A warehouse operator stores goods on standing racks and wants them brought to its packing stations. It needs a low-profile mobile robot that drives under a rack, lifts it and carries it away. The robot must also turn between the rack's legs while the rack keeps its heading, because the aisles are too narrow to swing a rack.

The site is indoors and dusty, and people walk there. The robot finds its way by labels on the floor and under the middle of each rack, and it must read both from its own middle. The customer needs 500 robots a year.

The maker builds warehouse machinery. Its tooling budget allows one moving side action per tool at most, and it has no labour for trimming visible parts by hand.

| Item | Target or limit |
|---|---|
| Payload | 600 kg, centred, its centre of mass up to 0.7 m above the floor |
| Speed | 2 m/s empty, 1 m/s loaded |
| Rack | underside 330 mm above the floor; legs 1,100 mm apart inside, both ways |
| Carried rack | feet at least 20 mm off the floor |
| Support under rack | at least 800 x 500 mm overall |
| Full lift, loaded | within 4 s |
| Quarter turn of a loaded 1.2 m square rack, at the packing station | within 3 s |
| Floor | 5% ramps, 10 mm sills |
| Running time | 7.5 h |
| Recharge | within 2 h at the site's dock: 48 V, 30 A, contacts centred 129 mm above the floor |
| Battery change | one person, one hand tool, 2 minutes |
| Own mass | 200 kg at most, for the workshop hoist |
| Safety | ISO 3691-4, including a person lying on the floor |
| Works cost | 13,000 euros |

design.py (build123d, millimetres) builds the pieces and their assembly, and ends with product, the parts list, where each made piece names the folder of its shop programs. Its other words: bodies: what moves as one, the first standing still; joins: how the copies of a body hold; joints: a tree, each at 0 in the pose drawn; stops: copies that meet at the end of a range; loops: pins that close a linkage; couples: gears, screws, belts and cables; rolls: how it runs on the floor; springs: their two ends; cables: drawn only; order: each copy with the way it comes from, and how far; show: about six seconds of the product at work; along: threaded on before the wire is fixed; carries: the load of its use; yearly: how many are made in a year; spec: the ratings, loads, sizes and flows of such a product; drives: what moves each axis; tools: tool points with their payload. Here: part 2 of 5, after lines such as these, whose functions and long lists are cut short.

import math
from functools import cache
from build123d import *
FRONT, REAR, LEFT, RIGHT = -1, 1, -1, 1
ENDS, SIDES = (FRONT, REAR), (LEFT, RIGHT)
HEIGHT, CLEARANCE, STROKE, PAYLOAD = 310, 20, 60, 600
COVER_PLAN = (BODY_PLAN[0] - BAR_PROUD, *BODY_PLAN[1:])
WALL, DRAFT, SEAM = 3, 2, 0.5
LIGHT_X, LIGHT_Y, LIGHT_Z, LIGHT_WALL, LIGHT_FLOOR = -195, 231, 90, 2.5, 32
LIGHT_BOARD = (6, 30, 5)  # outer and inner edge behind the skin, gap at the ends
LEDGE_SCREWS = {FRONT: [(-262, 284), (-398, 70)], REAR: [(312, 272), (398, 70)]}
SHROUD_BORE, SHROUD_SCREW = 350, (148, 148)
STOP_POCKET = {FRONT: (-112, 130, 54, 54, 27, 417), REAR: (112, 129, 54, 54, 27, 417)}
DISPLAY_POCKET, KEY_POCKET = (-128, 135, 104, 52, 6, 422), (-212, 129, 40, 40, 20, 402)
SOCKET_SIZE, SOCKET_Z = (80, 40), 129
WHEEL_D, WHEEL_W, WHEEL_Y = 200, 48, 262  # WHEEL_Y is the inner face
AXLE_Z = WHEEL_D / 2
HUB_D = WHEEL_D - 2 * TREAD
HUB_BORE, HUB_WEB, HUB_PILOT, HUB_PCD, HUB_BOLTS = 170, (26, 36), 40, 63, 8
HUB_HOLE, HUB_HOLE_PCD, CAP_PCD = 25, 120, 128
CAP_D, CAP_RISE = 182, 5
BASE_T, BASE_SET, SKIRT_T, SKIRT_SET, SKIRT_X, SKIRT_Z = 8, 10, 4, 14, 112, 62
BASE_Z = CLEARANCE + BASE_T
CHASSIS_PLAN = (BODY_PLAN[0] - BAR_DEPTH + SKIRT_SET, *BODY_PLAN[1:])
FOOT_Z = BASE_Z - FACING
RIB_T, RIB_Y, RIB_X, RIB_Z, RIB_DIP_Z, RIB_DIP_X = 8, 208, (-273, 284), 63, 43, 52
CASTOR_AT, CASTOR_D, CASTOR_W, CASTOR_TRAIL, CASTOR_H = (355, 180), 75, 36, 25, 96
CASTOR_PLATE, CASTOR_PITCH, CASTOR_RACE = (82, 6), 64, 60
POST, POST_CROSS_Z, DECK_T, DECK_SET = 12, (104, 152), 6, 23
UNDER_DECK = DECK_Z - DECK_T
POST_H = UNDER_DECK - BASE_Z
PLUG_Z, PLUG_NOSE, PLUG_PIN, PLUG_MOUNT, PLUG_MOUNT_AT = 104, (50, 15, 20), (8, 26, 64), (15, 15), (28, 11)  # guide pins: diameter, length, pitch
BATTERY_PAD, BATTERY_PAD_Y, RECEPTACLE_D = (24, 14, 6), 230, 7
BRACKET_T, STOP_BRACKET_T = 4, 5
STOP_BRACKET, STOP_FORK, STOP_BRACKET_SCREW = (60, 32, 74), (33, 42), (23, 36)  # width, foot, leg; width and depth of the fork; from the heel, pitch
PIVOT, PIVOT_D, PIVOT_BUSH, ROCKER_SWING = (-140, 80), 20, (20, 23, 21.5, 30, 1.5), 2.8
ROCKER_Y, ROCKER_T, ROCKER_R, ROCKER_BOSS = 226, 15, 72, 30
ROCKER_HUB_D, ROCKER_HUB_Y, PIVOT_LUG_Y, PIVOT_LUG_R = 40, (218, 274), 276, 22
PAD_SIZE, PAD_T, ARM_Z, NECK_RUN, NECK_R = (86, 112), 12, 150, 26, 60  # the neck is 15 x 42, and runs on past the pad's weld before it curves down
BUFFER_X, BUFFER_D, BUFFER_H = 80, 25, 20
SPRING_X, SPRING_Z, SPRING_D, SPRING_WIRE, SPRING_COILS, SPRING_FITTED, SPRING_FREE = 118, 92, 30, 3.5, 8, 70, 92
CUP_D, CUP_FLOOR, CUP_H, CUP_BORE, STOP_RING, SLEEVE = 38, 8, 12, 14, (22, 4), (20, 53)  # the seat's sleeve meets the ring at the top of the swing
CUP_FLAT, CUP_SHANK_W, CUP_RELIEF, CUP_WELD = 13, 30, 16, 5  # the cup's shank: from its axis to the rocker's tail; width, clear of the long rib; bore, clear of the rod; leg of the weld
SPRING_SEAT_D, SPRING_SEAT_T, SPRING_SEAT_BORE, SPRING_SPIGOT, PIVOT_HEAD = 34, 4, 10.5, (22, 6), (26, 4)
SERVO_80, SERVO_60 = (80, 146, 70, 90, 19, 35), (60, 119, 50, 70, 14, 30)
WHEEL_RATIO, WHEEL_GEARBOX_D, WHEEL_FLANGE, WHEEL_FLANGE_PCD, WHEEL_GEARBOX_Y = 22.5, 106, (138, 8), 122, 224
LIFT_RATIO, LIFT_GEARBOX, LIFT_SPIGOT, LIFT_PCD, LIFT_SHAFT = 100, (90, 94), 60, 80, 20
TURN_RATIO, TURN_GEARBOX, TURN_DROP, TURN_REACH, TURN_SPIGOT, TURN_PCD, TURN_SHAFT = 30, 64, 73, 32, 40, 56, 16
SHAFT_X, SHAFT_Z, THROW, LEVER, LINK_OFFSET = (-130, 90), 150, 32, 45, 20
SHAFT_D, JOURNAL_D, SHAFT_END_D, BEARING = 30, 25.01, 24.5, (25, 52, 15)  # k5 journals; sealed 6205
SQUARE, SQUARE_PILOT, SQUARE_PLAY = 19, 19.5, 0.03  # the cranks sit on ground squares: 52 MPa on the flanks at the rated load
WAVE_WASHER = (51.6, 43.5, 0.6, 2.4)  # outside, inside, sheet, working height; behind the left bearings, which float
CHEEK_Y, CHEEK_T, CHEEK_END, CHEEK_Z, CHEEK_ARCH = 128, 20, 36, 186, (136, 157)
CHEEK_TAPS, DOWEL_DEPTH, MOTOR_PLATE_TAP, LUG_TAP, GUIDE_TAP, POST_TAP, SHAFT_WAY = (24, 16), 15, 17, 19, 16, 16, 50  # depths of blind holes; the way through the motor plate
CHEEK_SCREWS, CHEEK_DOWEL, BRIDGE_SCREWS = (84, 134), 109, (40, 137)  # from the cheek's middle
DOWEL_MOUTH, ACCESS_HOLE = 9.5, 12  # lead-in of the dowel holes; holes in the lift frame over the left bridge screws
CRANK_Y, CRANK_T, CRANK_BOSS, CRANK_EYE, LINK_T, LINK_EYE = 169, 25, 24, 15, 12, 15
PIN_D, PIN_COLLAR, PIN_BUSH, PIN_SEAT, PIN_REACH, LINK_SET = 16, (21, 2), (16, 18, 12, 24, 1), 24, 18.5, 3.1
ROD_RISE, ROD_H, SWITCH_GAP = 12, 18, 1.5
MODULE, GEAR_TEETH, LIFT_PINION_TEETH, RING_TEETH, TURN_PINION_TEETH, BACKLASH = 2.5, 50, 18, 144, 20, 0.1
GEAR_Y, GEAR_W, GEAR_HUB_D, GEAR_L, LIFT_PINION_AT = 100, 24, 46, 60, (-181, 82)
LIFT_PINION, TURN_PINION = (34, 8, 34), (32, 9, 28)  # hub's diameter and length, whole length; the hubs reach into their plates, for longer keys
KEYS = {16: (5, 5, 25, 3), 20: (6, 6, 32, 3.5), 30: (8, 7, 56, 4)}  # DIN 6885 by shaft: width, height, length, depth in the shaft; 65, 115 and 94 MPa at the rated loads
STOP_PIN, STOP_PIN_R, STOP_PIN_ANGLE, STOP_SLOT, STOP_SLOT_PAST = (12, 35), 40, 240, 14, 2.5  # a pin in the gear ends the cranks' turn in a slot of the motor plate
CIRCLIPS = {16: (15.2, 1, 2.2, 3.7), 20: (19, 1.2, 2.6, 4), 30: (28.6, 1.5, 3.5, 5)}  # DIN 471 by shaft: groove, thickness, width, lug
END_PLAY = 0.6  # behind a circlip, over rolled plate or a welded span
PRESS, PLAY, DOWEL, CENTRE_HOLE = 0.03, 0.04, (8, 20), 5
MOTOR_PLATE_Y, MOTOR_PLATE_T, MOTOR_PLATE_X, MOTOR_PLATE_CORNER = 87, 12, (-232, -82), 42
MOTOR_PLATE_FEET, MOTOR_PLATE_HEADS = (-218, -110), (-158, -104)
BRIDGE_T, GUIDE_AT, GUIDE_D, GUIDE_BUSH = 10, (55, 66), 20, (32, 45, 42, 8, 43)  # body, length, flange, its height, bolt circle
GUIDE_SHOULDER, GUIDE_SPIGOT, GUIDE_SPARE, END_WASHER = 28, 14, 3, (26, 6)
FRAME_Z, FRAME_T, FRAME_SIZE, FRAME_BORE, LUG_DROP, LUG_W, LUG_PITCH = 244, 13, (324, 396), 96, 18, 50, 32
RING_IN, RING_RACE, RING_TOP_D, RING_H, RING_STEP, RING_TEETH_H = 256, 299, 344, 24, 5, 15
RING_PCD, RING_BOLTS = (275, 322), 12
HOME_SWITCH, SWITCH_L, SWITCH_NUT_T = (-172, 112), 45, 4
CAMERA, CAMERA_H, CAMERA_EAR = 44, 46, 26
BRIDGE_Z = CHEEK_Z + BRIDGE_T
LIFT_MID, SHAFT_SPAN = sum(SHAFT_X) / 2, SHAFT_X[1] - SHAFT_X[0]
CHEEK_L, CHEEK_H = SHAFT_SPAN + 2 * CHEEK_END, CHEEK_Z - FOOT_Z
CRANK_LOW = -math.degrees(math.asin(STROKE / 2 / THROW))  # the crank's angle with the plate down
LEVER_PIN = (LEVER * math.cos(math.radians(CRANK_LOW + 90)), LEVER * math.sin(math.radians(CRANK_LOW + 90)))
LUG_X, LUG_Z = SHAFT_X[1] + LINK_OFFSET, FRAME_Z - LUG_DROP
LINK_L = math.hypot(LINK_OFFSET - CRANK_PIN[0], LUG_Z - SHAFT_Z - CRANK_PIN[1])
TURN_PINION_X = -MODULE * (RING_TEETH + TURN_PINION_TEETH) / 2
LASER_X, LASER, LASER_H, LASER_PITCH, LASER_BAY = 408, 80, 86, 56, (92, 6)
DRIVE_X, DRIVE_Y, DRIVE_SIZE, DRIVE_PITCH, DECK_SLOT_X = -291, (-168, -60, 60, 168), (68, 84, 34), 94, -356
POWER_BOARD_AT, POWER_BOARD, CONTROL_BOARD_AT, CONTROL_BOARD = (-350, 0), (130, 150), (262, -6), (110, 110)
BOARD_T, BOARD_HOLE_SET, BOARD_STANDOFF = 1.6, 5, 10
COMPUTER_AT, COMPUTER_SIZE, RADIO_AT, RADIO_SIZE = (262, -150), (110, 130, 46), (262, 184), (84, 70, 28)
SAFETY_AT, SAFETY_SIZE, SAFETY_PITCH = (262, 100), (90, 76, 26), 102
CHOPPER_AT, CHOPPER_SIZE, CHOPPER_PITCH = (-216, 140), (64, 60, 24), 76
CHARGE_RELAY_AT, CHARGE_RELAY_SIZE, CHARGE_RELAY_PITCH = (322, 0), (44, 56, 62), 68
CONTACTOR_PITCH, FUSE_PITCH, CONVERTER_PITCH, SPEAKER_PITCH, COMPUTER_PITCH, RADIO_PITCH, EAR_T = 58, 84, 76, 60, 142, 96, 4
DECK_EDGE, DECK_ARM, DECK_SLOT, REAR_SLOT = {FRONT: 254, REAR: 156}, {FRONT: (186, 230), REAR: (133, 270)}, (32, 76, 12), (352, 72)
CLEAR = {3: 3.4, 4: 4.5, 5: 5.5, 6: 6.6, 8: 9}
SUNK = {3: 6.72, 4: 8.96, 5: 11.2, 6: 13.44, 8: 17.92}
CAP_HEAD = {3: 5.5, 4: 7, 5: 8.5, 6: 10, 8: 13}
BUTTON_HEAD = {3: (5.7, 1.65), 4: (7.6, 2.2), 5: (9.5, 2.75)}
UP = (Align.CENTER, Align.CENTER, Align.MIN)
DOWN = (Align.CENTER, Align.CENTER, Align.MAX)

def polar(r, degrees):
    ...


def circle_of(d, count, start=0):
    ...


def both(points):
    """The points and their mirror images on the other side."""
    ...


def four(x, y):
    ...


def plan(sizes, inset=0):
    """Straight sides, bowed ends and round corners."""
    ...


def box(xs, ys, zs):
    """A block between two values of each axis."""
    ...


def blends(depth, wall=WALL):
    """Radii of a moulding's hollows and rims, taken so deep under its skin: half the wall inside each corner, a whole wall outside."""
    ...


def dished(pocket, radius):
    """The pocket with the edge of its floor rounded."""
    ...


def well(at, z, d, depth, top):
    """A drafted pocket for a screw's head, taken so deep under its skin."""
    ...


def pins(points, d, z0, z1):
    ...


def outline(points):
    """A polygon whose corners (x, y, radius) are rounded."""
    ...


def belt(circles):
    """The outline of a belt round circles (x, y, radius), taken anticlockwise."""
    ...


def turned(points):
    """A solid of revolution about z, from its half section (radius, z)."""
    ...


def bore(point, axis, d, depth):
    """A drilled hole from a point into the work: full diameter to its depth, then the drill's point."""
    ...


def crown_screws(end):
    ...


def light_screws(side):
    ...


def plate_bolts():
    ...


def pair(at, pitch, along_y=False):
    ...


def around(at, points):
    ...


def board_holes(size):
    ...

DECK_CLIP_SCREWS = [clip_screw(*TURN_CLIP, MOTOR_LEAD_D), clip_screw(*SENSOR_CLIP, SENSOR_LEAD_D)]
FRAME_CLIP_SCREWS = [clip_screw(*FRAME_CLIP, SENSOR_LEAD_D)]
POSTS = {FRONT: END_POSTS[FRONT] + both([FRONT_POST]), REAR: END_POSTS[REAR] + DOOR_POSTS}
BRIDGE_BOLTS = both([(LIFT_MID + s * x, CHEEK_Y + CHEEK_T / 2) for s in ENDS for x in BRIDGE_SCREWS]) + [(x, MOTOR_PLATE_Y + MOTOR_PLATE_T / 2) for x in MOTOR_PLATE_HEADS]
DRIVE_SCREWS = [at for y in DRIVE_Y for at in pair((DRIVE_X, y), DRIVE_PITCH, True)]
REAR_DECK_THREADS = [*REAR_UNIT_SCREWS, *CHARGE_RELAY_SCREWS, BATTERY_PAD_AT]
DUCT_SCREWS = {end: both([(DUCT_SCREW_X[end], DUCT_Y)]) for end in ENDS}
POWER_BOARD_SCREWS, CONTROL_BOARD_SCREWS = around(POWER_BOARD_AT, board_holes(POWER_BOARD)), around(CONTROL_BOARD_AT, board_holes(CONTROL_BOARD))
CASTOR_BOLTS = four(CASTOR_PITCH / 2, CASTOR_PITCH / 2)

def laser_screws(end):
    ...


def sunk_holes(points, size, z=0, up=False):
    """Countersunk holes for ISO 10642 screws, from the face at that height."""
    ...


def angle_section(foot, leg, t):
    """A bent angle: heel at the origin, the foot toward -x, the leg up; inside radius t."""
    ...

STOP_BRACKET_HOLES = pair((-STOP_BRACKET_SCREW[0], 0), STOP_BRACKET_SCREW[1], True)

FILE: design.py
STOP_BRACKET_AT = [(end, (end * (pocket[5] - WALL - SEAM), pocket[0])) for end, pocket in (*STOP_POCKET.items(), (REAR, KEY_POCKET))]


def stop_bracket_screws(end):
    return [at for way, heel in STOP_BRACKET_AT if way == end for at in around(heel, [(end * x, y) for x, y in STOP_BRACKET_HOLES])]


def make_stop_bracket():  # hangs from a deck behind each stop button and the key switch, and takes the push off the fascia
    width, foot, leg = STOP_BRACKET
    with BuildPart() as bracket:
        with BuildSketch(Plane.XZ):
            add(angle_section(foot, leg, STOP_BRACKET_T))
        extrude(amount=width / 2, both=True)
        with BuildSketch(Plane.YZ):
            with Locations((0, leg)):
                RectangleRounded(STOP_FORK[0], 2 * STOP_FORK[1], 3)
        extrude(amount=-STOP_BRACKET_T, mode=Mode.SUBTRACT)
        add(pins(STOP_BRACKET_HOLES, CLEAR[4], 0, STOP_BRACKET_T), mode=Mode.SUBTRACT)
    return bracket.part


def post(cross_hole):
    with BuildPart(mode=Mode.PRIVATE) as bar:
        Box(POST, POST, POST_H, align=UP)
        add([bore((0, 0, 0), (0, 0, 1), 5, POST_TAP), bore((0, 0, POST_H), (0, 0, -1), 5, POST_TAP)], mode=Mode.SUBTRACT)  # M5
        add([bore((POST / 2, 0, z - BASE_Z), (-1, 0, 0), cross_hole, POST) for z in POST_CROSS_Z], mode=Mode.SUBTRACT)
    return bar.part


def make_post():
    return post(4)  # M4


def make_door_post():
    return post(RECEPTACLE_D)  # for the quick fasteners of the battery and its door


DECK_SLOTS = {FRONT: [(DECK_SLOT_X, y) for y in DRIVE_Y], REAR: both([REAR_SLOT])}


def deck_threads(end):
    return both(LEDGE_SCREWS[end]) + crown_screws(end) + stop_bracket_screws(end) + DUCT_SCREWS[end]


def deck(end, tapped):
    """A heat-spreading plate on the posts, with arms either side of the lift."""
    edge, (tip, arm) = DECK_EDGE[end], DECK_ARM[end]
    with BuildPart(mode=Mode.PRIVATE) as plate:
        with BuildSketch():
            add(plan(CHASSIS_PLAN, DECK_SET))
            half = [(500, 340, 0), (tip, 340, 0), (tip, arm, 6), (edge, arm, 10)]
            add(outline([(end * x, y, r) for x, y, r in half] + [(end * x, -y, r) for x, y, r in reversed(half)]), mode=Mode.INTERSECT)
            with Locations(*DECK_SLOTS[end]):
                RectangleRounded(*DECK_SLOT, mode=Mode.SUBTRACT)  # cable ways
            with Locations(*laser_screws(end)):
                Circle(CLEAR[4] / 2, mode=Mode.SUBTRACT)
        extrude(amount=DECK_T)
        add(sunk_holes(POSTS[end], 5, DECK_T, True), mode=Mode.SUBTRACT)
        add(pins(tapped + deck_threads(end), 4, 0, DECK_T), mode=Mode.SUBTRACT)  # M4
    return plate.part


def make_front_deck():
    return deck(FRONT, DRIVE_SCREWS + DECK_CLIP_SCREWS)


def make_rear_deck():
    with BuildPart() as plate:
        add(deck(REAR, REAR_DECK_THREADS))
        add(pins(CONTROL_BOARD_SCREWS, 3, 0, DECK_T), mode=Mode.SUBTRACT)  # M3
    return plate.part


# ---------------------------------------------------------------- rockers and wheels

BUFFER_PAD = round(BASE_Z + BUFFER_H + (BUFFER_X - PIVOT[0]) * math.tan(math.radians(ROCKER_SWING)))  # meets the buffer at the foot of the swing
CUP_SHANK_L = SPRING_Z - CUP_FLOOR - BUFFER_PAD  # as deep as the rocker's tail


def make_rocker():
    r, pad, cup, belly = ROCKER_R, CASTOR_H + PAD_T, SPRING_Z - CUP_FLOOR, PIVOT[1] - ROCKER_BOSS
    nose, heel, tail = -CASTOR_AT[0] - PAD_SIZE[0] / 2 + 6, -CASTOR_AT[0] + PAD_SIZE[0] / 2 + NECK_RUN, SPRING_X - CUP_FLAT
    with BuildPart() as rocker:
        with BuildSketch():
            add(outline([(nose, pad, 0), (heel, pad, NECK_R), (PIVOT[0] - ROCKER_BOSS, belly, 40), (-100, belly, 60),
                         (-30, AXLE_Z - r, 60), (42, AXLE_Z - r, 40), (BUFFER_X - 14, BUFFER_PAD, 8), (tail - CUP_WELD, BUFFER_PAD, 0), (tail, BUFFER_PAD + CUP_WELD, 0),  # bevel for the cup's weld
                         (tail, cup, 0), (r, cup, 8), (r, AXLE_Z + r, 64), (-45, AXLE_Z + r, 60), (-100, ARM_Z, 60), (10 - CASTOR_AT[0], ARM_Z, 40), (nose, pad + 16, 6)]))
            with Locations((0, AXLE_Z)):
                Circle(WHEEL_GEARBOX_D / 2, mode=Mode.SUBTRACT)
                with Locations(*circle_of(WHEEL_FLANGE_PCD, 6)):
                    Circle(3, mode=Mode.SUBTRACT)  # M6
            with Locations(PIVOT):
                Circle(ROCKER_HUB_D / 2 + 0.1, mode=Mode.SUBTRACT)
        extrude(amount=ROCKER_T)
    return rocker.part


def make_rocker_hub():
    length, r, R = ROCKER_HUB_Y[1] - ROCKER_HUB_Y[0], PIVOT_BUSH[1] / 2, ROCKER_HUB_D / 2
    with BuildPart() as hub:
        add(turned([(r + 0.5, 0), (R - 1, 0), (R, 1), (R, length - 1), (R - 1, length), (r + 0.5, length), (r, length - 0.5), (r, 0.5)]))
    return hub.part


def make_castor_pad():
    with BuildPart() as pad:
        with BuildSketch():
            with Locations((0, (PAD_SIZE[1] - PAD_SIZE[0]) / 2)):
                RectangleRounded(*PAD_SIZE, 6)
            with Locations(*CASTOR_BOLTS):
                Circle(4, mode=Mode.SUBTRACT)  # M8
        extrude(amount=PAD_T)
    return pad.part


def make_spring_cup():  # its shoulder lies on the rocker's tail and its shank against the tail's end, welded all round
    r, seat, R = CUP_BORE / 2, SPRING_D / 2 + 0.5, CUP_D / 2
    with BuildPart() as cup:
        add(turned([(r, 0), (R, 0), (R, CUP_H), (seat + 0.5, CUP_H), (seat, CUP_H - 0.5), (seat, CUP_FLOOR), (r, CUP_FLOOR)]))
        with BuildSketch():
            Circle(R)
            with Locations((-CUP_FLAT, 0)):
                Rectangle(CUP_D, CUP_SHANK_W, align=(Align.MIN, Align.CENTER), mode=Mode.INTERSECT)
            Circle(CUP_RELIEF / 2, mode=Mode.SUBTRACT)
        extrude(amount=-CUP_SHANK_L)
    return cup.part


def make_spring():
    with BuildPart() as spring:
        with BuildSketch():
            Circle(SPRING_D / 2)
            Circle(SPRING_D / 2 - SPRING_WIRE, mode=Mode.SUBTRACT)
        extrude(amount=SPRING_FITTED)
    return spring.part


def spring_seat_section():
    """The outside, from the sleeve's end up to the flange."""
    (spigot, length), (sleeve, reach), R = SPRING_SPIGOT, SLEEVE, SPRING_SEAT_D / 2
    return [(sleeve / 2 - 0.5, -reach), (sleeve / 2, 0.5 - reach), (sleeve / 2, -length), (spigot / 2, 1 - length), (spigot / 2, 0), (R, 0), (R, SPRING_SEAT_T)]


def make_spring_seat():
    r = SPRING_SEAT_BORE / 2
    with BuildPart() as seat:
        add(turned([(r, -SLEEVE[1]), *spring_seat_section(), (r, SPRING_SEAT_T)]))
    return seat.part


def grooved_end(d, r, groove_z, end):
    """The half section of a pin's end: a DIN 471 groove and a lead-in."""
    floor, t = CIRCLIPS[d][0] / 2, CIRCLIPS[d][1] + 0.1
    return [(r, groove_z), (floor, groove_z), (floor, groove_z + t), (r, groove_z + t), (r, end - 0.8), (r - 0.8, end), (0, end)]


PIVOT_GRIP = PIVOT_LUG_Y + RIB_T - RIB_Y + END_PLAY


def make_pivot_pin():
    r, (head, t) = (PIVOT_D - PLAY) / 2, PIVOT_HEAD
    with BuildPart() as pin:
        add(turned([(0, -t), (head / 2, -t), (head / 2, 0), (r, 0), *grooved_end(PIVOT_D, r, PIVOT_GRIP, PIVOT_GRIP + 5)]))
    return pin.part


def make_wheel_hub():
    R, r, pilot, (z0, z1) = HUB_D / 2, HUB_BORE / 2, HUB_PILOT / 2, HUB_WEB
    with BuildPart() as hub:
        add(turned([(r, 0), (R, 0), (R, WHEEL_W), (r, WHEEL_W), (r, z1), (pilot, z1), (pilot, z0 + 0.5), (pilot + 0.5, z0), (r, z0)]))
        for points, d in ((circle_of(HUB_PCD, HUB_BOLTS), CLEAR[8]), (circle_of(HUB_HOLE_PCD, 6, 30), HUB_HOLE), (circle_of(CAP_PCD, 3), 4)):
            add(pins(points, d, z0, z1), mode=Mode.SUBTRACT)
    return hub.part


def make_tyre():  # moulded on its hub
    with BuildPart() as tyre:
        with BuildSketch(Plane.XZ):
            add(outline([(HUB_D / 2, 0, 0), (WHEEL_D / 2, 0, 4), (WHEEL_D / 2, WHEEL_W, 4), (HUB_D / 2, WHEEL_W, 0)]))
        revolve(axis=Axis.Z)
    return tyre.part


CAP_WALL, CAP_WELL, CAP_CROWN = 2.5, 10.5, 4


def cap_wells(depth, top):
    return [dished(well(at, HUB_WEB[1] - WHEEL_W + CAP_WALL, CAP_WELL, depth, top), blends(depth, CAP_WALL)[0]) for at in circle_of(CAP_PCD, 3)]


def cap_form(depth):
    """The solid under the hub cap's skin: a flat ring round a raised middle; z = 0 lies on the hub's rim."""
    R, top = CAP_D / 2 - depth, CAP_RISE - depth
    with BuildPart(mode=Mode.PRIVATE) as form:
        with BuildSketch(Plane.XZ):
            add(outline([(0, 0, 0), (R, 0, 0), (R - 0.2, top, 4 - depth), (46, top, 8), (38, top + CAP_CROWN, 8), (0, top + CAP_CROWN, 0)]))
        revolve(axis=Axis.Z)
        if depth:
            add(pins([(0, 0)], 2 * R, -20, 0))
        add(cap_wells(depth, CAP_RISE + 1), mode=Mode.SUBTRACT)
        fillet(form.edges(Select.NEW).group_by(Axis.Z)[-1], blends(depth, CAP_WALL)[1])
    return form.part


def make_hub_cap():
    with BuildPart() as cap:
        add(cap_form(0) - cap_form(CAP_WALL))
        add([boss - room for boss, room in zip(cap_wells(CAP_WALL, 0), cap_wells(0, CAP_RISE + 1))])
        add(pins(circle_of(CAP_PCD, 3), CLEAR[4], -20, 0), mode=Mode.SUBTRACT)
    return cap.part


# ---------------------------------------------------------------- lift

def keyed_bore(d, z0, z1):
    """A hub's bore with its DIN 6885 keyway toward -x."""
    width, height, _, depth = KEYS[d]
    return [*pins([(0, 0)], d, z0, z1), box((-(d / 2 - depth + height + 0.3), 0), (-width / 2, width / 2), (z0, z1))]


def key_place(d, z):
    """The middle of a keyseat's floor, on the -x side of a shaft along z."""
    return Plane((KEYS[d][3] - d / 2, 0, z), x_dir=(0, 0, 1), z_dir=(-1, 0, 0)).location


def keyseat(d, z):
    with BuildPart(mode=Mode.PRIVATE) as seat:
        with BuildSketch():
            SlotOverall(KEYS[d][2], KEYS[d][0])
        extrude(amount=KEYS[d][1])
    return key_place(d, z) * seat.part


@cache
def toothed(teeth):
    """An involute spur outline of 20 degrees, with a tooth on +x."""
    pitch = MODULE * teeth / 2
    base, root, tip = pitch * math.cos(math.radians(20)), pitch - 1.25 * MODULE, pitch + MODULE
    involute = lambda r: math.tan(a := math.acos(min(base / r, 1))) - a
    half = lambda r: math.degrees((math.pi * MODULE / 2 - BACKLASH) / (2 * pitch) + involute(pitch) - involute(r))
    low, edges = max(base, root), []
    for a in (k * 360 / teeth for k in range(teeth)):
        point = lambda r, way, turn=a: Vector(polar(r, turn + way * half(r)))
        for way in (-1, 1):
            edges.append(Edge.make_three_point_arc(point(low, way), point((low + tip) / 2, way), point(tip, way)))
            if low > root:
                edges.append(Edge.make_line(point(root, way), point(low, way)))
        edges.append(Edge.make_three_point_arc(point(tip, -1), point(tip, 0), point(tip, 1)))
        edges.append(Edge.make_three_point_arc(point(root, 1), polar(root, a + 180 / teeth), point(root, -1, a + 360 / teeth)))
    face = Face(Wire(edges))
    return face if face.normal_at().Z > 0 else -face


CHEEK_BEARINGS = pair((0, SHAFT_Z - FOOT_Z), SHAFT_SPAN)
CHEEK_SWITCHES = pair((0, SHAFT_Z - FOOT_Z + LEVER_PIN[1]), SHAFT_SPAN - 2 * LEVER_PIN[0])
CHEEK_SEAT, CHEEK_SHOULDER = BEARING[1] + 0.02, 44  # H7 for a 6205 bearing, whose outer ring slides in it


def cheek_outline(stock=0):
    x, arch, z = CHEEK_L / 2, CHEEK_ARCH[0] / 2, CHEEK_ARCH[1] - FOOT_Z
    return outline([(-x, -stock, 0), (-arch, -stock, 0), (-arch, z, 10), (arch, z, 10), (arch, -stock, 0), (x, -stock, 0), (x, CHEEK_H + stock, 0), (-x, CHEEK_H + stock, 0)])


def make_cheek():  # straddles a wheel motor and carries both crankshafts
    seat, z = CHEEK_SEAT / 2, CHEEK_T / 2
    with BuildPart() as cheek:
        extrude(cheek_outline(), amount=CHEEK_T)
        with Locations(*CHEEK_BEARINGS):
            add(turned([(0, 0), (seat + 0.5, 0), (seat, 0.5), (seat, BEARING[2]), (CHEEK_SHOULDER / 2, BEARING[2]), (CHEEK_SHOULDER / 2, CHEEK_T), (0, CHEEK_T)]), mode=Mode.SUBTRACT)
        add(pins(CHEEK_SWITCHES, 8, 0, CHEEK_T), mode=Mode.SUBTRACT)  # M8 x 1
        for s in ENDS:
            add([bore((s * x, 0, z), (0, 1, 0), 8, CHEEK_TAPS[0]) for x in CHEEK_SCREWS], mode=Mode.SUBTRACT)  # M8
            add(bore((s * CHEEK_DOWEL, 0, z), (0, 1, 0), DOWEL[0], DOWEL_DEPTH), mode=Mode.SUBTRACT)
            add(Plane((s * CHEEK_DOWEL, 0, z), z_dir=(0, 1, 0)) * turned([(0, 0), (DOWEL_MOUTH / 2, 0), (0, DOWEL_MOUTH / 2)]), mode=Mode.SUBTRACT)
            add([bore((s * x, CHEEK_H, z), (0, -1, 0), 6, CHEEK_TAPS[1]) for x in BRIDGE_SCREWS], mode=Mode.SUBTRACT)  # M6
    return cheek.part


GUIDES = four(*GUIDE_AT)
GUIDE_SCREWS = [at for guide in GUIDES for at in around(guide, circle_of(GUIDE_BUSH[4], 4, 45))]
CAMERA_SCREWS = {way: [(s * CAMERA_EAR, s * way * CAMERA_EAR) for s in ENDS] for way in (1, -1)}


def make_bridge():  # faced on both sides; ties the cheeks and carries the guides and both cameras
    x0, x1, y, notch = LIFT_MID - CHEEK_L / 2, LIFT_MID + CHEEK_L / 2, CHEEK_Y + CHEEK_T, SHAFT_X[0] + 60
    y0 = MOTOR_PLATE_Y + MOTOR_PLATE_T
    with BuildPart() as bridge:
        with BuildSketch():
            add(outline([(x0, -y, 4), (x1, -y, 4), (x1, y, 4), (x0, y, 4), (x0, CHEEK_Y, 2), (notch, CHEEK_Y, 5), (notch, y0, 5), (x0, y0, 2)]))  # notched for the gear
            with Locations((SHAFT_X[0] + 8, -15)):
                RectangleRounded(48, 170, 16, mode=Mode.SUBTRACT)
        extrude(amount=BRIDGE_T)
        for points, d in ((GUIDES, GUIDE_BUSH[0]), (BRIDGE_BOLTS, CLEAR[6]), (GUIDE_SCREWS, 5), (CAMERA_SCREWS[1] + CAMERA_SCREWS[-1], 4)):
            add(pins(points, d, 0, BRIDGE_T), mode=Mode.SUBTRACT)
    return bridge.part


LIFT_GEARBOX_SCREWS = around(LIFT_PINION_AT, circle_of(LIFT_PCD, 4))


def motor_plate_outline(stock=0):
    (x0, x1), z0, z1 = MOTOR_PLATE_X, FOOT_Z - stock, CHEEK_Z + stock
    return outline([(x0, z0, 0), (x1, z0, 0), (x1, z1, 0), (x0 + MOTOR_PLATE_CORNER + stock, z1, 0), (x0, CHEEK_Z - MOTOR_PLATE_CORNER, 20)])


def stop_slot():
    """The way of the gear's stop pin."""
    with BuildSketch(mode=Mode.PRIVATE) as slot:
        turn = -2 * CRANK_LOW + 2 * STOP_SLOT_PAST
        SlotArc(Edge.make_circle(STOP_PIN_R, Plane((SHAFT_X[0], SHAFT_Z, 0)), STOP_PIN_ANGLE - turn / 2, STOP_PIN_ANGLE + turn / 2), STOP_SLOT)
    return slot.sketch.face()


def make_motor_plate():  # its face at z = 0 looks toward the gears
    z = MOTOR_PLATE_T / 2
    with BuildPart() as plate:
        extrude(motor_plate_outline() - stop_slot(), amount=MOTOR_PLATE_T)
        add(pins([LIFT_PINION_AT], LIFT_SPIGOT, 0, MOTOR_PLATE_T) + pins([(SHAFT_X[0], SHAFT_Z)], SHAFT_WAY, 0, MOTOR_PLATE_T), mode=Mode.SUBTRACT)
        add(sunk_holes(LIFT_GEARBOX_SCREWS, 6), mode=Mode.SUBTRACT)
        add([bore((x, FOOT_Z, z), (0, 1, 0), 6, MOTOR_PLATE_TAP) for x in MOTOR_PLATE_FEET] + [bore((x, CHEEK_Z, z), (0, -1, 0), 6, MOTOR_PLATE_TAP) for x in MOTOR_PLATE_HEADS], mode=Mode.SUBTRACT)  # M6
    return plate.part


SHAFT_END, GEAR_MID = CRANK_Y + CRANK_T - 0.5, GEAR_Y + GEAR_W - GEAR_L / 2
GEAR_GROOVES = (GEAR_MID - GEAR_L / 2 - CIRCLIPS[SHAFT_D][1] - 0.1, GEAR_MID + GEAR_L / 2)
BEARING_Y, SHAFT_FLAT = {LEFT: CHEEK_Y - WAVE_WASHER[3], RIGHT: CHEEK_Y}, (SQUARE - SQUARE_PLAY) / 2


def crankshaft_end(side):
    """The half section from a bearing's shoulder outward."""
    a, b, c, y = SHAFT_D / 2 - 0.01, JOURNAL_D / 2, SHAFT_END_D / 2, BEARING_Y[side]
    return [(a, y - 0.5), (a - 0.5, y), (b, y), (b, CRANK_Y - 1), (c, CRANK_Y), (c, SHAFT_END - 1.5), (c - 1.5, SHAFT_END),
            (CENTRE_HOLE / 2, SHAFT_END), (0, SHAFT_END - CENTRE_HOLE / 2 / math.tan(math.radians(30)))]


def make_crankshaft():  # its left end lies toward +z; the rear one leaves its gear seat empty
    floor, t = CIRCLIPS[SHAFT_D][0] / 2, CIRCLIPS[SHAFT_D][1] + 0.1
    with BuildPart() as shaft:
        add(turned([(r, -z) for r, z in reversed(crankshaft_end(RIGHT))] + crankshaft_end(LEFT)))
        add([turned([(floor, -z - t), (SHAFT_D, -z - t), (SHAFT_D, -z), (floor, -z)]) for z in GEAR_GROOVES], mode=Mode.SUBTRACT)
        add(keyseat(SHAFT_D, -GEAR_MID), mode=Mode.SUBTRACT)
        with BuildSketch(*[Plane((0, 0, s * CRANK_Y), x_dir=(1, 0, 0), z_dir=(0, 0, s)) for s in SIDES]):
            Circle(SHAFT_D)
            Rectangle(2 * SHAFT_FLAT, 2 * SHAFT_FLAT, mode=Mode.SUBTRACT)
        extrude(amount=CRANK_T, mode=Mode.SUBTRACT)
    return shaft.part


CRANK_EYES, SQUARE_CORNER = [(THROW, 0), (0, LEVER)], 1.5


def make_crank():  # one eye lifts, the other carries the coupling rod
    with BuildPart() as crank:
        extrude(belt([(0, 0, CRANK_BOSS), *[(x, y, CRANK_EYE + 2) for x, y in CRANK_EYES]]), amount=CRANK_T)
        with BuildSketch():
            RectangleRounded(SQUARE, SQUARE, SQUARE_CORNER)
            Circle(SQUARE_PILOT / 2)
            with Locations(*CRANK_EYES):
                Circle(PIN_D / 2)
        extrude(amount=CRANK_T, mode=Mode.SUBTRACT)
        add(bore((-CRANK_BOSS - 1, 0, CRANK_T / 2), (1, 0, 0), 6, CRANK_BOSS - 6), mode=Mode.SUBTRACT)  # M6, onto a flat
    return crank.part


PIN_GROOVE = LINK_SET + LINK_T + END_PLAY


def crank_pin_section(stock=0):
    seat, r, (collar, t) = (PIN_D + PRESS) / 2 + stock, (PIN_D - PLAY) / 2 + stock, PIN_COLLAR
    return [(0, -PIN_SEAT), (seat - 0.8, -PIN_SEAT), (seat, 0.8 - PIN_SEAT), (seat, 0), (collar / 2, 0), (collar / 2, t), (r, t), *grooved_end(PIN_D, r, PIN_GROOVE, PIN_REACH)]


def make_crank_pin():
    with BuildPart() as pin:
        add(turned(crank_pin_section()))
    return pin.part


LINK_EYES, ROD_EYES = [(0, 0), (LINK_L, 0)], [(0, 0), (SHAFT_SPAN, 0)]


def make_link():
    with BuildPart() as link:
        with BuildSketch():
            with Locations((LINK_L / 2, 0)):
                SlotCenterToCenter(LINK_L, 2 * LINK_EYE)
            with Locations(*LINK_EYES):
                Circle(PIN_BUSH[1] / 2, mode=Mode.SUBTRACT)
        extrude(amount=LINK_T)
    return link.part


def make_coupling_rod():  # cranked to pass over the shafts
    r, low, top, length = LINK_EYE, ROD_RISE - ROD_H / 2, ROD_RISE + ROD_H / 2, SHAFT_SPAN
    with BuildPart() as rod:
        with BuildSketch():
            half = [(-r, top, 18), (-r, -r, r - 1), (r - 4, -r, 10), (r + 10, low, 8)]
            add(outline(half + [(length - x, y, radius) for x, y, radius in reversed(half)]))
            with Locations(*ROD_EYES):
                Circle(PIN_BUSH[1] / 2, mode=Mode.SUBTRACT)
        extrude(amount=LINK_T)
    return rod.part


GEAR_HOLE, GEAR_HOLES = 22, [polar(39, a) for a in range(0, 360, 60) if a != STOP_PIN_ANGLE]
STOP_PIN_AT = polar(STOP_PIN_R, STOP_PIN_ANGLE)


def make_lift_gear():  # its hub reaches through the motor plate, for a key that bears the whole lifting torque
    with BuildPart() as gear:
        extrude(toothed(GEAR_TEETH), amount=GEAR_W)
        Cylinder(GEAR_HUB_D / 2, GEAR_L, align=UP)
        add(keyed_bore(SHAFT_D, 0, GEAR_L) + pins(GEAR_HOLES, GEAR_HOLE, 0, GEAR_W) + pins([STOP_PIN_AT], STOP_PIN[0] - PRESS, 0, GEAR_W), mode=Mode.SUBTRACT)
    return gear.part

def pinion(sizes, teeth, shaft):
    hub, reach, length = sizes
    with BuildPart(mode=Mode.PRIVATE) as gear:
        extrude(Pos(0, 0, reach) * toothed(teeth), amount=length - reach)
        Cylinder(hub / 2, reach, align=UP)
        add(keyed_bore(shaft, 0, length), mode=Mode.SUBTRACT)
    return gear.part


def make_lift_pinion():
    return pinion(LIFT_PINION, LIFT_PINION_TEETH, LIFT_SHAFT)


def make_turn_pinion():
    return pinion(TURN_PINION, TURN_PINION_TEETH, TURN_SHAFT)


def make_end_washer():
    R, t, r, mouth = END_WASHER[0] / 2, END_WASHER[1], CLEAR[6] / 2, SUNK[6] / 2
    with BuildPart() as washer:
        add(turned([(r, 0), (R, 0), (R, t - 0.5), (R - 0.5, t), (mouth, t), (r, t - mouth + r)]))
    return washer.part


GUIDE_STOP = BRIDGE_Z + GUIDE_BUSH[3] + GUIDE_SPARE - FRAME_Z
GUIDE_END = GUIDE_STOP - GUIDE_BUSH[1] - STROKE - 2 * GUIDE_SPARE
GUIDE_TOP = FRAME_T - 0.5


def guide_rod_section():
    r, R, spigot = GUIDE_D / 2 - PLAY, GUIDE_SHOULDER / 2, GUIDE_SPIGOT / 2 - 0.01
    return [(0, GUIDE_END), (r - 1, GUIDE_END), (r, GUIDE_END + 1), (r, GUIDE_STOP), (R, GUIDE_STOP), (R, 0), (spigot, 0), (spigot, GUIDE_TOP - 0.5), (spigot - 0.5, GUIDE_TOP), (0, GUIDE_TOP)]


def make_guide_rod():  # its shoulder and its end washer stay clear of the bearing at the cranks' stops
    with BuildPart() as rod:
        add(turned(guide_rod_section()))
        add([bore((0, 0, GUIDE_END), (0, 0, 1), 6, GUIDE_TAP), bore((0, 0, GUIDE_TOP), (0, 0, -1), 6, GUIDE_TAP)], mode=Mode.SUBTRACT)  # M6
    return rod.part


LUG_SCREWS = [at for lug in four(LUG_X, CRANK_Y + CRANK_T / 2) for at in pair(lug, LUG_PITCH)]
TURN_GEARBOX_SCREWS = around((TURN_PINION_X, 0), circle_of(TURN_PCD, 4, 45))
RING_SCREWS, LEFT_BRIDGE_BOLTS = circle_of(RING_PCD[0], RING_BOLTS, 15), [(x, y) for x, y in BRIDGE_BOLTS if y < 0]


def make_lift_frame():  # faced on both sides: the guide rods stand square on it, and the slewing ring lies flat
    x, y, ear = FRAME_SIZE[0] / 2, FRAME_SIZE[1] / 2, TURN_PINION_X - TURN_GEARBOX / 2 - 6
    with BuildPart() as frame:
        with BuildSketch():
            half = [(x, y - 36, 20), (x - 22, y, 10), (62, y, 20), (40, 158, 20), (-40, 158, 20), (-62, y, 20), (22 - x, y, 10), (HOME_SWITCH[0] - 18, HOME_SWITCH[1], 20), (HOME_SWITCH[0] - 18, 62, 20), (ear, 36, 14)]
            add(outline(half + [(u, -v, r) for u, v, r in reversed(half)]))
            RectangleRounded(2 * 112, FRAME_BORE - 16, 30, mode=Mode.SUBTRACT)  # the upper camera looks through
            RectangleRounded(64, 2 * 116, 24, mode=Mode.SUBTRACT)
        extrude(amount=FRAME_T)
        add(sunk_holes(TURN_GEARBOX_SCREWS, 5, FRAME_T, True), mode=Mode.SUBTRACT)
        holes = (([(TURN_PINION_X, 0)], TURN_SPIGOT), (GUIDES, GUIDE_SPIGOT), (LUG_SCREWS, CLEAR[8]), (RING_SCREWS + [HOME_SWITCH], 8), (four(*SHROUD_SCREW) + FRAME_CLIP_SCREWS, 4), (LEFT_BRIDGE_BOLTS, ACCESS_HOLE))
        for points, d in holes:
            add(pins(points, d, 0, FRAME_T), mode=Mode.SUBTRACT)
    return frame.part


def lug_outline(stock=0):
    x = LUG_W / 2
    return outline([(-x, LUG_DROP + stock, 0), (-x, -8, 6), (-12, -18, 10), (12, -18, 10), (x, -8, 6), (x, LUG_DROP + stock, 0)])


def make_lug():
    with BuildPart() as lug:
        extrude(lug_outline(), amount=CRANK_T)
        add(pins([(0, 0)], PIN_D, 0, CRANK_T), mode=Mode.SUBTRACT)
        add([bore((x, LUG_DROP, CRANK_T / 2), (0, -1, 0), 8, LUG_TAP) for x, _ in pair((0, 0), LUG_PITCH)], mode=Mode.SUBTRACT)  # M8
    return lug.part


# ---------------------------------------------------------------- circuit boards

POWER_STUDS, POWER_OUTLETS, OUTLET_H = {"plus": (38, -24), "minus": (38, 24)}, [(-42, y) for y in (-56, -28, 0, 28, 56)], 16
SOCKET_ROWS = {FRONT: ["left lights", "high switch", "low switch", "home switch", "start", "right lights"], REAR: ["computer", "display", "supply", "main switch", "battery", "speaker"]}
CONTROL_SOCKETS = {name: (end * 46, y) for end in ENDS for name, y in zip(SOCKET_ROWS[end], (-38, -24, -10, 10, 24, 38))} | {"safety": (-16, 46)}
LIGHT_SOCKET = (-248, 302)


def circuit_board(size):
    with BuildPart(mode=Mode.PRIVATE) as board:
        with BuildSketch():
            RectangleRounded(*size, 3)
            with Locations(*board_holes(size)):
                Circle(1.6, mode=Mode.SUBTRACT)
        extrude(amount=BOARD_T)
    return board.part


def make_power_board():
    return circuit_board(POWER_BOARD)


def make_control_board():
    return circuit_board(CONTROL_BOARD)


def light_board(side):
    outer, inner, gap = LIGHT_BOARD
    with BuildPart(mode=Mode.PRIVATE) as board:
        with BuildSketch():
            add(plan(COVER_PLAN, outer))
            add(plan(COVER_PLAN, inner), mode=Mode.SUBTRACT)
            add(outline([(-500, side * (LIGHT_Y + gap), 0), (LIGHT_X - gap, side * (LIGHT_Y + gap), 0), (LIGHT_X - gap, side * 400, 0), (-500, side * 400, 0)]), mode=Mode.INTERSECT)
            with Locations(*light_screws(side)):
                Circle(1.6, mode=Mode.SUBTRACT)
        extrude(amount=BOARD_T)
    return board.part


def make_left_light_board():
    return light_board(LEFT)


def make_right_light_board():
    return light_board(RIGHT)


# ---------------------------------------------------------------- bought: fasteners and bearings

def shank(d, length):
    return [(0, -length), (0.4 * d, -length), (d / 2, 0.1 * d - length)]


def screw(section, key, top, depth):
    with BuildPart(mode=Mode.PRIVATE) as part:
        add(turned(section))
        with BuildSketch(Plane.XY.offset(top)):
            RegularPolygon(key / 2, 6, major_radius=False)
        extrude(amount=-depth, mode=Mode.SUBTRACT)
    return part.part


@cache
def make_cap_screw(d, length):
    R = CAP_HEAD[d] / 2
    return screw([*shank(d, length), (d / 2, 0), (R, 0), (R, 0.9 * d), (R - 0.1 * d, d), (0, d)], {4: 3, 5: 4, 6: 5, 8: 6}[d], d, 0.55 * d)


@cache
def make_sunk_screw(d, length):
    R = SUNK[d] / 2
    return screw([*shank(d, length), (d / 2, d / 2 - R), (R, 0), (0, 0)], {3: 2, 5: 3, 6: 4, 8: 5}[d], 0, 0.44 * d)


@cache
def make_button_screw(d, length):
    R, h = BUTTON_HEAD[d][0] / 2, BUTTON_HEAD[d][1]
    return screw([*shank(d, length), (d / 2, 0), (R, 0), (R, 0.15 * h), (0.9 * R, 0.4 * h), (0.42 * R, h), (0, h)], {3: 2, 4: 2.5}[d], h, 0.6 * h)


@cache
def make_set_screw(d, length):
    return screw([*shank(d, length), (d / 2, 0), (0, 0)], d / 2, 0, 0.5 * d)


def hexagon(across, z0, z1):
    with BuildPart(mode=Mode.PRIVATE) as prism:
        with BuildSketch(Plane.XY.offset(z0)):
            RegularPolygon(across / 2, 6, major_radius=False)
        extrude(amount=z1 - z0)
    return prism.part


@cache
def make_nut(locking):
    with BuildPart(mode=Mode.PRIVATE) as nut:
        add(hexagon(16, 0, 8.4))
        if locking:
            Cylinder(7.5, 11.3, align=UP)
        Hole(5)
    return nut.part


@cache
def make_standoff(d, length):
    with BuildPart(mode=Mode.PRIVATE) as standoff:
        add(hexagon({3: 5.5, 4: 7}[d], 0, length))
        Cylinder(d / 2, 6, align=DOWN)
        add(pins([(0, 0)], d, length - 8, length), mode=Mode.SUBTRACT)
    return standoff.part


QUICK_L = 11


def make_thumb_screw():
    return turned([*shank(4, QUICK_L), (2, 0), (5, 0), (5, 6), (7.5, 6), (8, 6.5), (8, 11.5), (7.5, 12), (0, 12)])


def make_door_fastener():
    return make_button_screw(4, QUICK_L)


def make_receptacle():  # its flange lies behind the post
    R = (RECEPTACLE_D + PRESS) / 2
    return turned([(2, 0.2 - POST), (R - 0.4, 0.2 - POST), (R, 0.8 - POST), (R, 0), (R + 1, 0), (R + 1, 1), (2, 1)])


SPRING_ROD = 160


def make_spring_rod():
    return turned([*shank(10, SPRING_ROD), (5, -1), (4, 0), (0, 0)])


@cache
def make_dowel(sizes):
    r, length = sizes[0] / 2, sizes[1]
    return turned([(0, 0), (r - 0.8, 0), (r, 0.8), (r, length - 0.8), (r - 0.8, length), (0, length)])


@cache
def make_key(d):
    with BuildPart(mode=Mode.PRIVATE) as key:
        with BuildSketch():
            SlotOverall(KEYS[d][2], KEYS[d][0])
        extrude(amount=KEYS[d][1])
        chamfer(key.edges().filter_by(Axis.Z, reverse=True), 0.3)
    return key.part


@cache
def make_circlip(d):
    groove, t, width, lug = CIRCLIPS[d]
    r, gap = groove / 2, 0.18 * d
    with BuildPart(mode=Mode.PRIVATE) as ring:
        with BuildSketch():
            with Locations((0, 0.2 * width)):
                Circle(r + 0.8 * width)
            Rectangle(gap + 2 * lug, r + lug, align=(Align.CENTER, Align.MAX))
            Circle(r + lug, mode=Mode.INTERSECT)
            Circle(r, mode=Mode.SUBTRACT)
            Rectangle(gap, r + 2 * lug, align=(Align.CENTER, Align.MAX), mode=Mode.SUBTRACT)
            with Locations(*pair((0, -r - 0.25 * lug), gap + lug)):
                Circle(0.22 * lug, mode=Mode.SUBTRACT)
        extrude(amount=t)
    return ring.part


@cache
def make_bush(sizes):
    d, outside, length, flange, t = sizes
    return turned([(d / 2, t), (d / 2, t - length), (outside / 2 - 0.3, t - length), (outside / 2, t - length + 0.6), (outside / 2, 0), (flange / 2, 0), (flange / 2, t)])


def make_bearing_inner():
    return turned([(BEARING[0] / 2, 0), (16.8, 0), (16.8, BEARING[2]), (BEARING[0] / 2, BEARING[2])])


def make_bearing_outer():
    R, w = BEARING[1] / 2, BEARING[2]
    return turned([(17.1, 0), (R - 0.3, 0), (R, 0.3), (R, w - 0.3), (R - 0.3, w), (17.1, w)])


def make_wave_washer():  # three waves, at its working height
    outside, inside, t, high = WAVE_WASHER
    wave = lambda d: Edge.make_spline([(*polar(d / 2, a), (high - t) / 2 * (1 + math.cos(math.radians(3 * a)))) for a in range(0, 360, 10)], periodic=True)
    with BuildPart() as washer:
        extrude(Face.make_surface_from_curves(wave(inside), wave(outside)), amount=t, dir=(0, 0, 1))
    return washer.part


def make_guide_bush():
    body, length, flange, t, pcd = GUIDE_BUSH
    with BuildPart() as bush:
        with BuildSketch():
            RectangleRounded(flange, flange, 5)
            with Locations(*circle_of(pcd, 4, 45)):
                Circle(CLEAR[5] / 2, mode=Mode.SUBTRACT)
        extrude(amount=t)
        Cylinder(body / 2 - 0.02, length - t, align=DOWN)
        Hole(GUIDE_D / 2)
    return bush.part


def make_buffer():
    with BuildPart() as buffer:
        Cylinder(BUFFER_D / 2, BUFFER_H, align=UP)
        fillet(buffer.edges().group_by(Axis.Z)[-1], 3)
        Cylinder(3, BASE_T, align=DOWN)
    return buffer.part


def make_stop_ring():
    r, (outside, t) = CUP_BORE / 2, STOP_RING
    return turned([(r, 0), (outside / 2, 0), (outside / 2, t), (r, t)])


MOUNT_STUD, MOUNT_NUT = 10, 6


def make_plug_mount():
    r, h = PLUG_MOUNT[0] / 2, PLUG_MOUNT[1]
    return turned([*shank(4, MOUNT_STUD), (2, 0), (r, 0), (r, h), (2, h), (2, h - MOUNT_NUT), (0, h - MOUNT_NUT)])


def make_battery_pad():  # the pack slides in under its cone and squeezes it by 1
    foot, tip, h = BATTERY_PAD
    return turned([*shank(4, DECK_T), (2, 0), (foot / 2, 0), (foot / 2, h / 2), (tip / 2, h), (0, h)])


def make_ring_inner():
    r, R, mid = RING_IN / 2, RING_RACE / 2 - 0.3, (RING_H + RING_STEP) / 2
    with BuildPart() as ring:
        add(turned([(r, 0), (R, 0), (R, mid - 4), (R - 4, mid), (R, mid + 4), (R, RING_H), (r, RING_H)]))
        with Locations(*[(x, y, RING_H) for x, y in RING_SCREWS]):
            CounterBoreHole(CLEAR[8] / 2, 7, 9)
    return ring.part


def make_ring_outer():
    r, top, mid = RING_RACE / 2, RING_H + RING_STEP, (RING_H + RING_STEP) / 2
    with BuildPart() as ring:
        extrude(Pos(0, 0, RING_STEP) * toothed(RING_TEETH), amount=RING_TEETH_H)
        add(pins([(0, 0)], RING_TOP_D, RING_STEP, top))
        add(turned([(0, 0), (r, 0), (r, mid - 4.2), (r - 4.2, mid), (r, mid + 4.2), (r, top), (0, top)]), mode=Mode.SUBTRACT)
        add(pins(plate_bolts(), 8, top - 18, top), mode=Mode.SUBTRACT)
    return ring.part


# ---------------------------------------------------------------- bought: castors and gearmotors

CASTOR_AXLE = (CASTOR_TRAIL, 0, CASTOR_D / 2 - CASTOR_H)


def make_castor_plate():
    size, t = CASTOR_PLATE
    with BuildPart() as plate:
        with BuildSketch():
            RectangleRounded(size, size, 8)
            with Locations(*CASTOR_BOLTS):
                Circle(CLEAR[8] / 2, mode=Mode.SUBTRACT)
        extrude(amount=-t)
        Cylinder(CASTOR_RACE / 2, t + 5, align=DOWN)
        add(turned([(0, -1.5), (16, -1.5), (16, -6), (10, -6), (10, -t - 5), (0, -t - 5)]), mode=Mode.SUBTRACT)
    return plate.part


def make_castor_fork():
    x, _, z = CASTOR_AXLE
    with BuildPart() as fork:
        add(turned([(0, -1.55), (15.95, -1.55), (15.95, -5.95), (9.95, -5.95), (9.95, -11.05), (CASTOR_RACE / 2, -11.05), (CASTOR_RACE / 2, -18), (0, -18)]))
        for y in (CASTOR_W / 2 + 0.5, -CASTOR_W / 2 - 4.5):
            with BuildSketch(Plane.XZ.offset(-y)):
                add(outline([(-19, -13, 0), (-19, -22, 4), (x - 8, z - 12, 10), (x + 14, z - 12, 10), (19, -18, 0), (19, -13, 0)]))
            extrude(amount=-4)
        with Locations(CASTOR_AXLE):
            Cylinder(5.97, CASTOR_W + 14, rotation=(90, 0, 0))
    return fork.part


def make_castor_wheel():
    with BuildPart() as wheel:
        Cylinder(CASTOR_D / 2, CASTOR_W, rotation=(90, 0, 0))
        fillet(wheel.edges().filter_by(GeomType.CIRCLE), 4)
        Cylinder(6, CASTOR_W, rotation=(90, 0, 0), mode=Mode.SUBTRACT)
    return wheel.part


PLUG_D, PLUG_L = 16, 11
WHEEL_SOCKET, MOTOR_PLUG = (20, 8), (26, 27)  # diameter, and how far each stands out; the socket passes the rocker's seat with 4 to spare


def servo_case(sizes, plug, way, outlet=(PLUG_D, PLUG_L)):
    """Flange at z = 0 and the body below it: stator, brake and encoder cap, with the gland or socket of its hybrid lead."""
    side, length, _, pcd, shaft, _ = sizes
    with BuildPart(mode=Mode.PRIVATE) as case:
        with BuildSketch():
            Rectangle(side, side)
            Circle(0.65 * side, mode=Mode.INTERSECT)
        extrude(amount=-length)
        with BuildSketch(Plane.XY.offset(-10)):
            with Locations(*circle_of(pcd + 10, 4, 45)):
                RectangleRounded(20, 20, 5)
        extrude(amount=-length, mode=Mode.SUBTRACT)
        add(pins(circle_of(pcd, 4, 45), 0.11 * side, -16, -10))  # the screws that hold it to its gearbox
        for z in (-0.62 * length, -0.84 * length):
            add(box((-side, side), (-side, side), (z, z + 1)) - pins([(0, 0)], side - 4, z, z + 1)[0], mode=Mode.SUBTRACT)
        add(Solid.make_cylinder(outlet[0] / 2, outlet[1] + 1, Plane(Vector(plug) - Vector(way), z_dir=way)))
        add(turned(rotor_section(sizes, 0, 0.05)), mode=Mode.SUBTRACT)
    return case.part


def rotor_section(sizes, reach, gap=0.0):
    side, length, _, _, shaft, _ = sizes
    r, R = shaft / 2 + gap, 0.26 * side + 8 * gap
    return [(0, -0.8 * length - gap), (r, -0.8 * length - gap), (r, -0.58 * length - gap), (R, -0.58 * length - gap), (R, gap - 18), (r, gap - 18), (r, reach), (0, reach)]


WHEEL_PLUG, LIFT_PLUG, TURN_PLUG = (-SERVO_80[0] / 2, 0, -40), (-SERVO_60[0] / 2, 0, -110), (0, 0, -SERVO_60[1])
WHEEL_BACK, WHEEL_OUT = WHEEL_GEARBOX_Y - ROCKER_Y - ROCKER_T, WHEEL_Y + HUB_WEB[0] - ROCKER_Y - ROCKER_T  # from the rocker's outer face
CARRIER_Z = 16


def make_wheel_motor():
    return servo_case(SERVO_80, WHEEL_PLUG, (-1, 0, 0), WHEEL_SOCKET)


def make_motor_plug():  # goes on once the gearmotor is through the rocker; z = 0 lies on the socket's face
    r, grip, R, end = WHEEL_SOCKET[0] / 2, WHEEL_SOCKET[1] - 1, MOTOR_PLUG[0] / 2, MOTOR_PLUG[1]
    return turned([(0, 0), (r, 0), (r, -grip), (R, -grip), (R, 6), (R - 2, 8), (R - 2, end - 9), (PLUG_D / 2, end - 7), (PLUG_D / 2, end), (0, end)])


def make_wheel_rotor():
    return turned(rotor_section(SERVO_80, CARRIER_Z - WHEEL_BACK - 0.5))


def wheel_output_section(gap=0.0):
    return [(0, CARRIER_Z - gap), (44 + gap, CARRIER_Z - gap), (44 + gap, 34 + gap), (40 + gap, 34 + gap), (40 + gap, WHEEL_OUT)]


def make_wheel_gearbox():
    r, (flange, t) = WHEEL_GEARBOX_D / 2 - 0.02, WHEEL_FLANGE
    with BuildPart() as case:
        add(turned([(0, WHEEL_BACK), (r - 1, WHEEL_BACK), (r, WHEEL_BACK + 1), (r, 0), (flange / 2, 0), (flange / 2, t), (50, t), (50, WHEEL_OUT - 6), (48, WHEEL_OUT - 4), (0, WHEEL_OUT - 4)]))
        add([turned(wheel_output_section(0.05) + [(0, WHEEL_OUT)]), *pins([(0, 0)], SERVO_80[4] + 0.1, WHEEL_BACK, CARRIER_Z)], mode=Mode.SUBTRACT)
        add(pins(circle_of(WHEEL_FLANGE_PCD, 6), CLEAR[6], 0, t), mode=Mode.SUBTRACT)
    return case.part


def make_wheel_output():
    r = HUB_PILOT / 2 - 0.01
    with BuildPart() as output:
        add(turned(wheel_output_section() + [(r, WHEEL_OUT), (r, WHEEL_OUT + 5), (r - 1, WHEEL_OUT + 6), (0, WHEEL_OUT + 6)]))
        add(pins(circle_of(HUB_PCD, HUB_BOLTS), 8, WHEEL_OUT - 14, WHEEL_OUT), mode=Mode.SUBTRACT)
    return output.part


def output_section(d, back, shoulder, gap=0.0):
    """A gearbox's output from its planet carrier up to the pinion's shoulder."""
    return [(0, back - gap), (d + gap, back - gap), (d + gap, -8 + gap), (d / 2 + 2.5 + gap, -8 + gap), (d / 2 + 2.5 + gap, shoulder)]


def output_shaft(d, back, shoulder, length):
    r, end = d / 2 - 0.01, shoulder + length - 0.5
    with BuildPart(mode=Mode.PRIVATE) as shaft:
        add(turned(output_section(d, back, shoulder) + [(r, shoulder), (r, end - 0.4), (r - 0.4, end), (0, end)]))
        add([keyseat(d, (shoulder + end) / 2), *pins([(0, 0)], 6, end - 16, end)], mode=Mode.SUBTRACT)
    return shaft.part


LIFT_SHOULDER, LIFT_SEAT = GEAR_Y - LIFT_PINION[1] - MOTOR_PLATE_Y, LIFT_PINION[2]
TURN_SHOULDER, TURN_SEAT = FRAME_T + 1 - TURN_PINION[1], TURN_PINION[2]
LIFT_CARRIER, TURN_CARRIER = -50, -TURN_DROP - 10


def make_lift_motor():
    return servo_case(SERVO_60, LIFT_PLUG, (-1, 0, 0))


def make_lift_rotor():
    return turned(rotor_section(SERVO_60, LIFT_GEARBOX[1] + LIFT_CARRIER - 0.5))


def make_lift_gearbox():
    R, length, spigot = LIFT_GEARBOX[0] / 2, LIFT_GEARBOX[1], LIFT_SPIGOT / 2 - 0.02
    with BuildPart() as case:
        add(turned([(0, -length), (40, -length), (40, 16 - length), (R, 20 - length), (R, 0), (spigot, 0), (spigot, 3.5), (spigot - 0.5, 4), (0, 4)]))
        add([turned(output_section(LIFT_SHAFT, LIFT_CARRIER, 5, 0.05) + [(0, 5)]), *pins([(0, 0)], SERVO_60[4] + 0.1, -length, LIFT_CARRIER)], mode=Mode.SUBTRACT)
        add(pins(circle_of(LIFT_PCD, 4), 6, -14, 0), mode=Mode.SUBTRACT)
    return case.part


def make_lift_output():
    return output_shaft(LIFT_SHAFT, LIFT_CARRIER, LIFT_SHOULDER, LIFT_SEAT)


def make_turn_motor():  # its plug is angled down, so that the lead hangs clear of the deck
    with BuildPart() as motor:
        add(servo_case(SERVO_60, TURN_PLUG, (0, 0, -1)))
        add(angled_plugs([TURN_PLUG], HANGING_PLUG))
    return motor.part


def make_turn_rotor():
    return turned(rotor_section(SERVO_60, TURN_REACH - TURN_SHAFT - 0.5))


def make_turn_gearbox():  # a planetary stage over a bevel stage
    with BuildPart() as case:
        Cylinder(TURN_GEARBOX / 2 + 1, TURN_DROP - 31, align=DOWN)
        with Locations((0, 0, -TURN_DROP)):
            Box(TURN_GEARBOX, 2 * TURN_REACH, 62)
        Cylinder(TURN_SPIGOT / 2 - 0.02, TURN_SHOULDER - 1, align=UP)
        add(turned(output_section(TURN_SHAFT, TURN_CARRIER, 5, 0.05) + [(0, 5)]), mode=Mode.SUBTRACT)
        add(Solid.make_cylinder(SERVO_60[4] / 2 + 0.05, TURN_REACH, Plane((0, 0, -TURN_DROP), z_dir=(0, -1, 0))), mode=Mode.SUBTRACT)
        add(pins(circle_of(TURN_PCD, 4, 45), 5, -12, 0), mode=Mode.SUBTRACT)
    return case.part


def make_turn_output():
    return output_shaft(TURN_SHAFT, TURN_CARRIER, TURN_SHOULDER, TURN_SEAT)


# ---------------------------------------------------------------- bought: electrics

def sockets(points, way, d=10, length=6):
    """Round sockets or studs that stand out of a unit's face."""
    return [Solid.make_cylinder(d / 2, length + 1, Plane(Vector(p) - Vector(way), z_dir=way)) for p in points]


def plug_end(point, plug):
    """Where the lead leaves an angled plug on that socket."""
    _, way, stand, onward, reach = plug
    return Vector(point) + Vector(way) * stand + Vector(onward) * reach


def angled_plugs(points, plug):
    d, way, stand, onward, reach = plug
    knees = [Vector(p) + Vector(way) * stand for p in points]
    blocks = [box(*[(v - d / 2 - 0.5, v + d / 2 + 0.5) for v in knee]) for knee in knees]
    return sockets(points, way, d, stand) + blocks + sockets(knees, onward, d, reach)


def housed(size, pitch, along_y=False, corner=4):
    """A unit's case, standing on a foot with two holes for M4."""
    with BuildPart(mode=Mode.PRIVATE) as case:
        with BuildSketch():
            RectangleRounded(*size[:2], corner)
        extrude(amount=size[2])
        with BuildSketch():
            SlotCenterToCenter(pitch, 11, rotation=90 * along_y)
            with Locations(*pair((0, 0), pitch, along_y)):
                Circle(CLEAR[4] / 2, mode=Mode.SUBTRACT)
        extrude(amount=EAR_T)
    return case.part


def finned(size, pitch, count):
    with BuildPart(mode=Mode.PRIVATE) as case:
        add(housed(size, pitch, True))
        with Locations((0, 0, size[2])):
            with GridLocations(0, 7, 1, count):
                Box(size[0], 4, 5, align=DOWN, mode=Mode.SUBTRACT)
    return case.part


DRIVE_PORTS = [(-DRIVE_SIZE[0] / 2, y, 15) for y in (-22, 22)]  # supply, motor
DRIVE_BUS = [(18, s * 32, DRIVE_SIZE[2]) for s in SIDES]
COMPUTER_PORTS = [(COMPUTER_SIZE[0] / 2, y, 12) for y in range(-56, 57, 16)]
# Angled plugs: diameter, the way out of the face and how far, the way onward and how far. The drives' heavy ones reach down through the deck.
POWER_PLUG = (16, (-1, 0, 0), DRIVE_X - DRIVE_SIZE[0] / 2 - DECK_SLOT_X, (0, 0, -1), 30)
HANGING_PLUG = (PLUG_D, (0, 0, -1), PLUG_L, (0, 1, 0), 20)
BUS_PLUG, NETWORK_PLUG = (12, (0, 0, 1), 15, (-1, 0, 0), 24), (12, (1, 0, 0), 15, (0, 0, 1), 24)
SAFETY_ROWS = {LEFT: ["front stop", "link", "charge relay", "contactor", "rear laser"], RIGHT: ["front laser", "drives", "front bar", "rear bar", "rear stop"]}
SAFETY_PORTS = {name: (x, side * 16, SAFETY_SIZE[2]) for side in SIDES for name, x in zip(SAFETY_ROWS[side], range(-32, 33, 16))}
SAFETY_PORTS |= {name: (end * 24, 0, SAFETY_SIZE[2]) for name, end in zip(("front depth camera", "rear depth camera"), ENDS)}
CHOPPER_PORT = (-18, -12, CHOPPER_SIZE[2])
CHARGE_IN, CHARGE_OUT, CHARGE_SENSE = (CHARGE_RELAY_SIZE[0] / 2, 0, UNDER_DECK - SOCKET_Z), (-12, -CHARGE_RELAY_SIZE[1] / 2, 41), (12, CHARGE_RELAY_SIZE[1] / 2, 41)
CONTACTOR_STUDS, CONTACTOR_COIL = [(-6, s * 10, 60) for s in SIDES], (14, 0, 60)
FUSE_STUDS = [(x, y, 24) for x, y in ((26, 11), (-26, 11), (26, -11), (-26, -11))]  # plus in and out, minus in and out
FUSE_TAP, CONVERTER_PORTS, RADIO_PORT = (0, -11, 24), [(-14, s * 14, 30) for s in SIDES], (RADIO_SIZE[0] / 2, -18, 16)
PLUG_PORTS = [(38, y, z) for z in (10, -10) for y in (8, 22)]  # charge, bus, minus, plus
LASER_PORTS = [(-LASER / 2, y, 12) for y in (-18, 18)]  # network, safety outputs
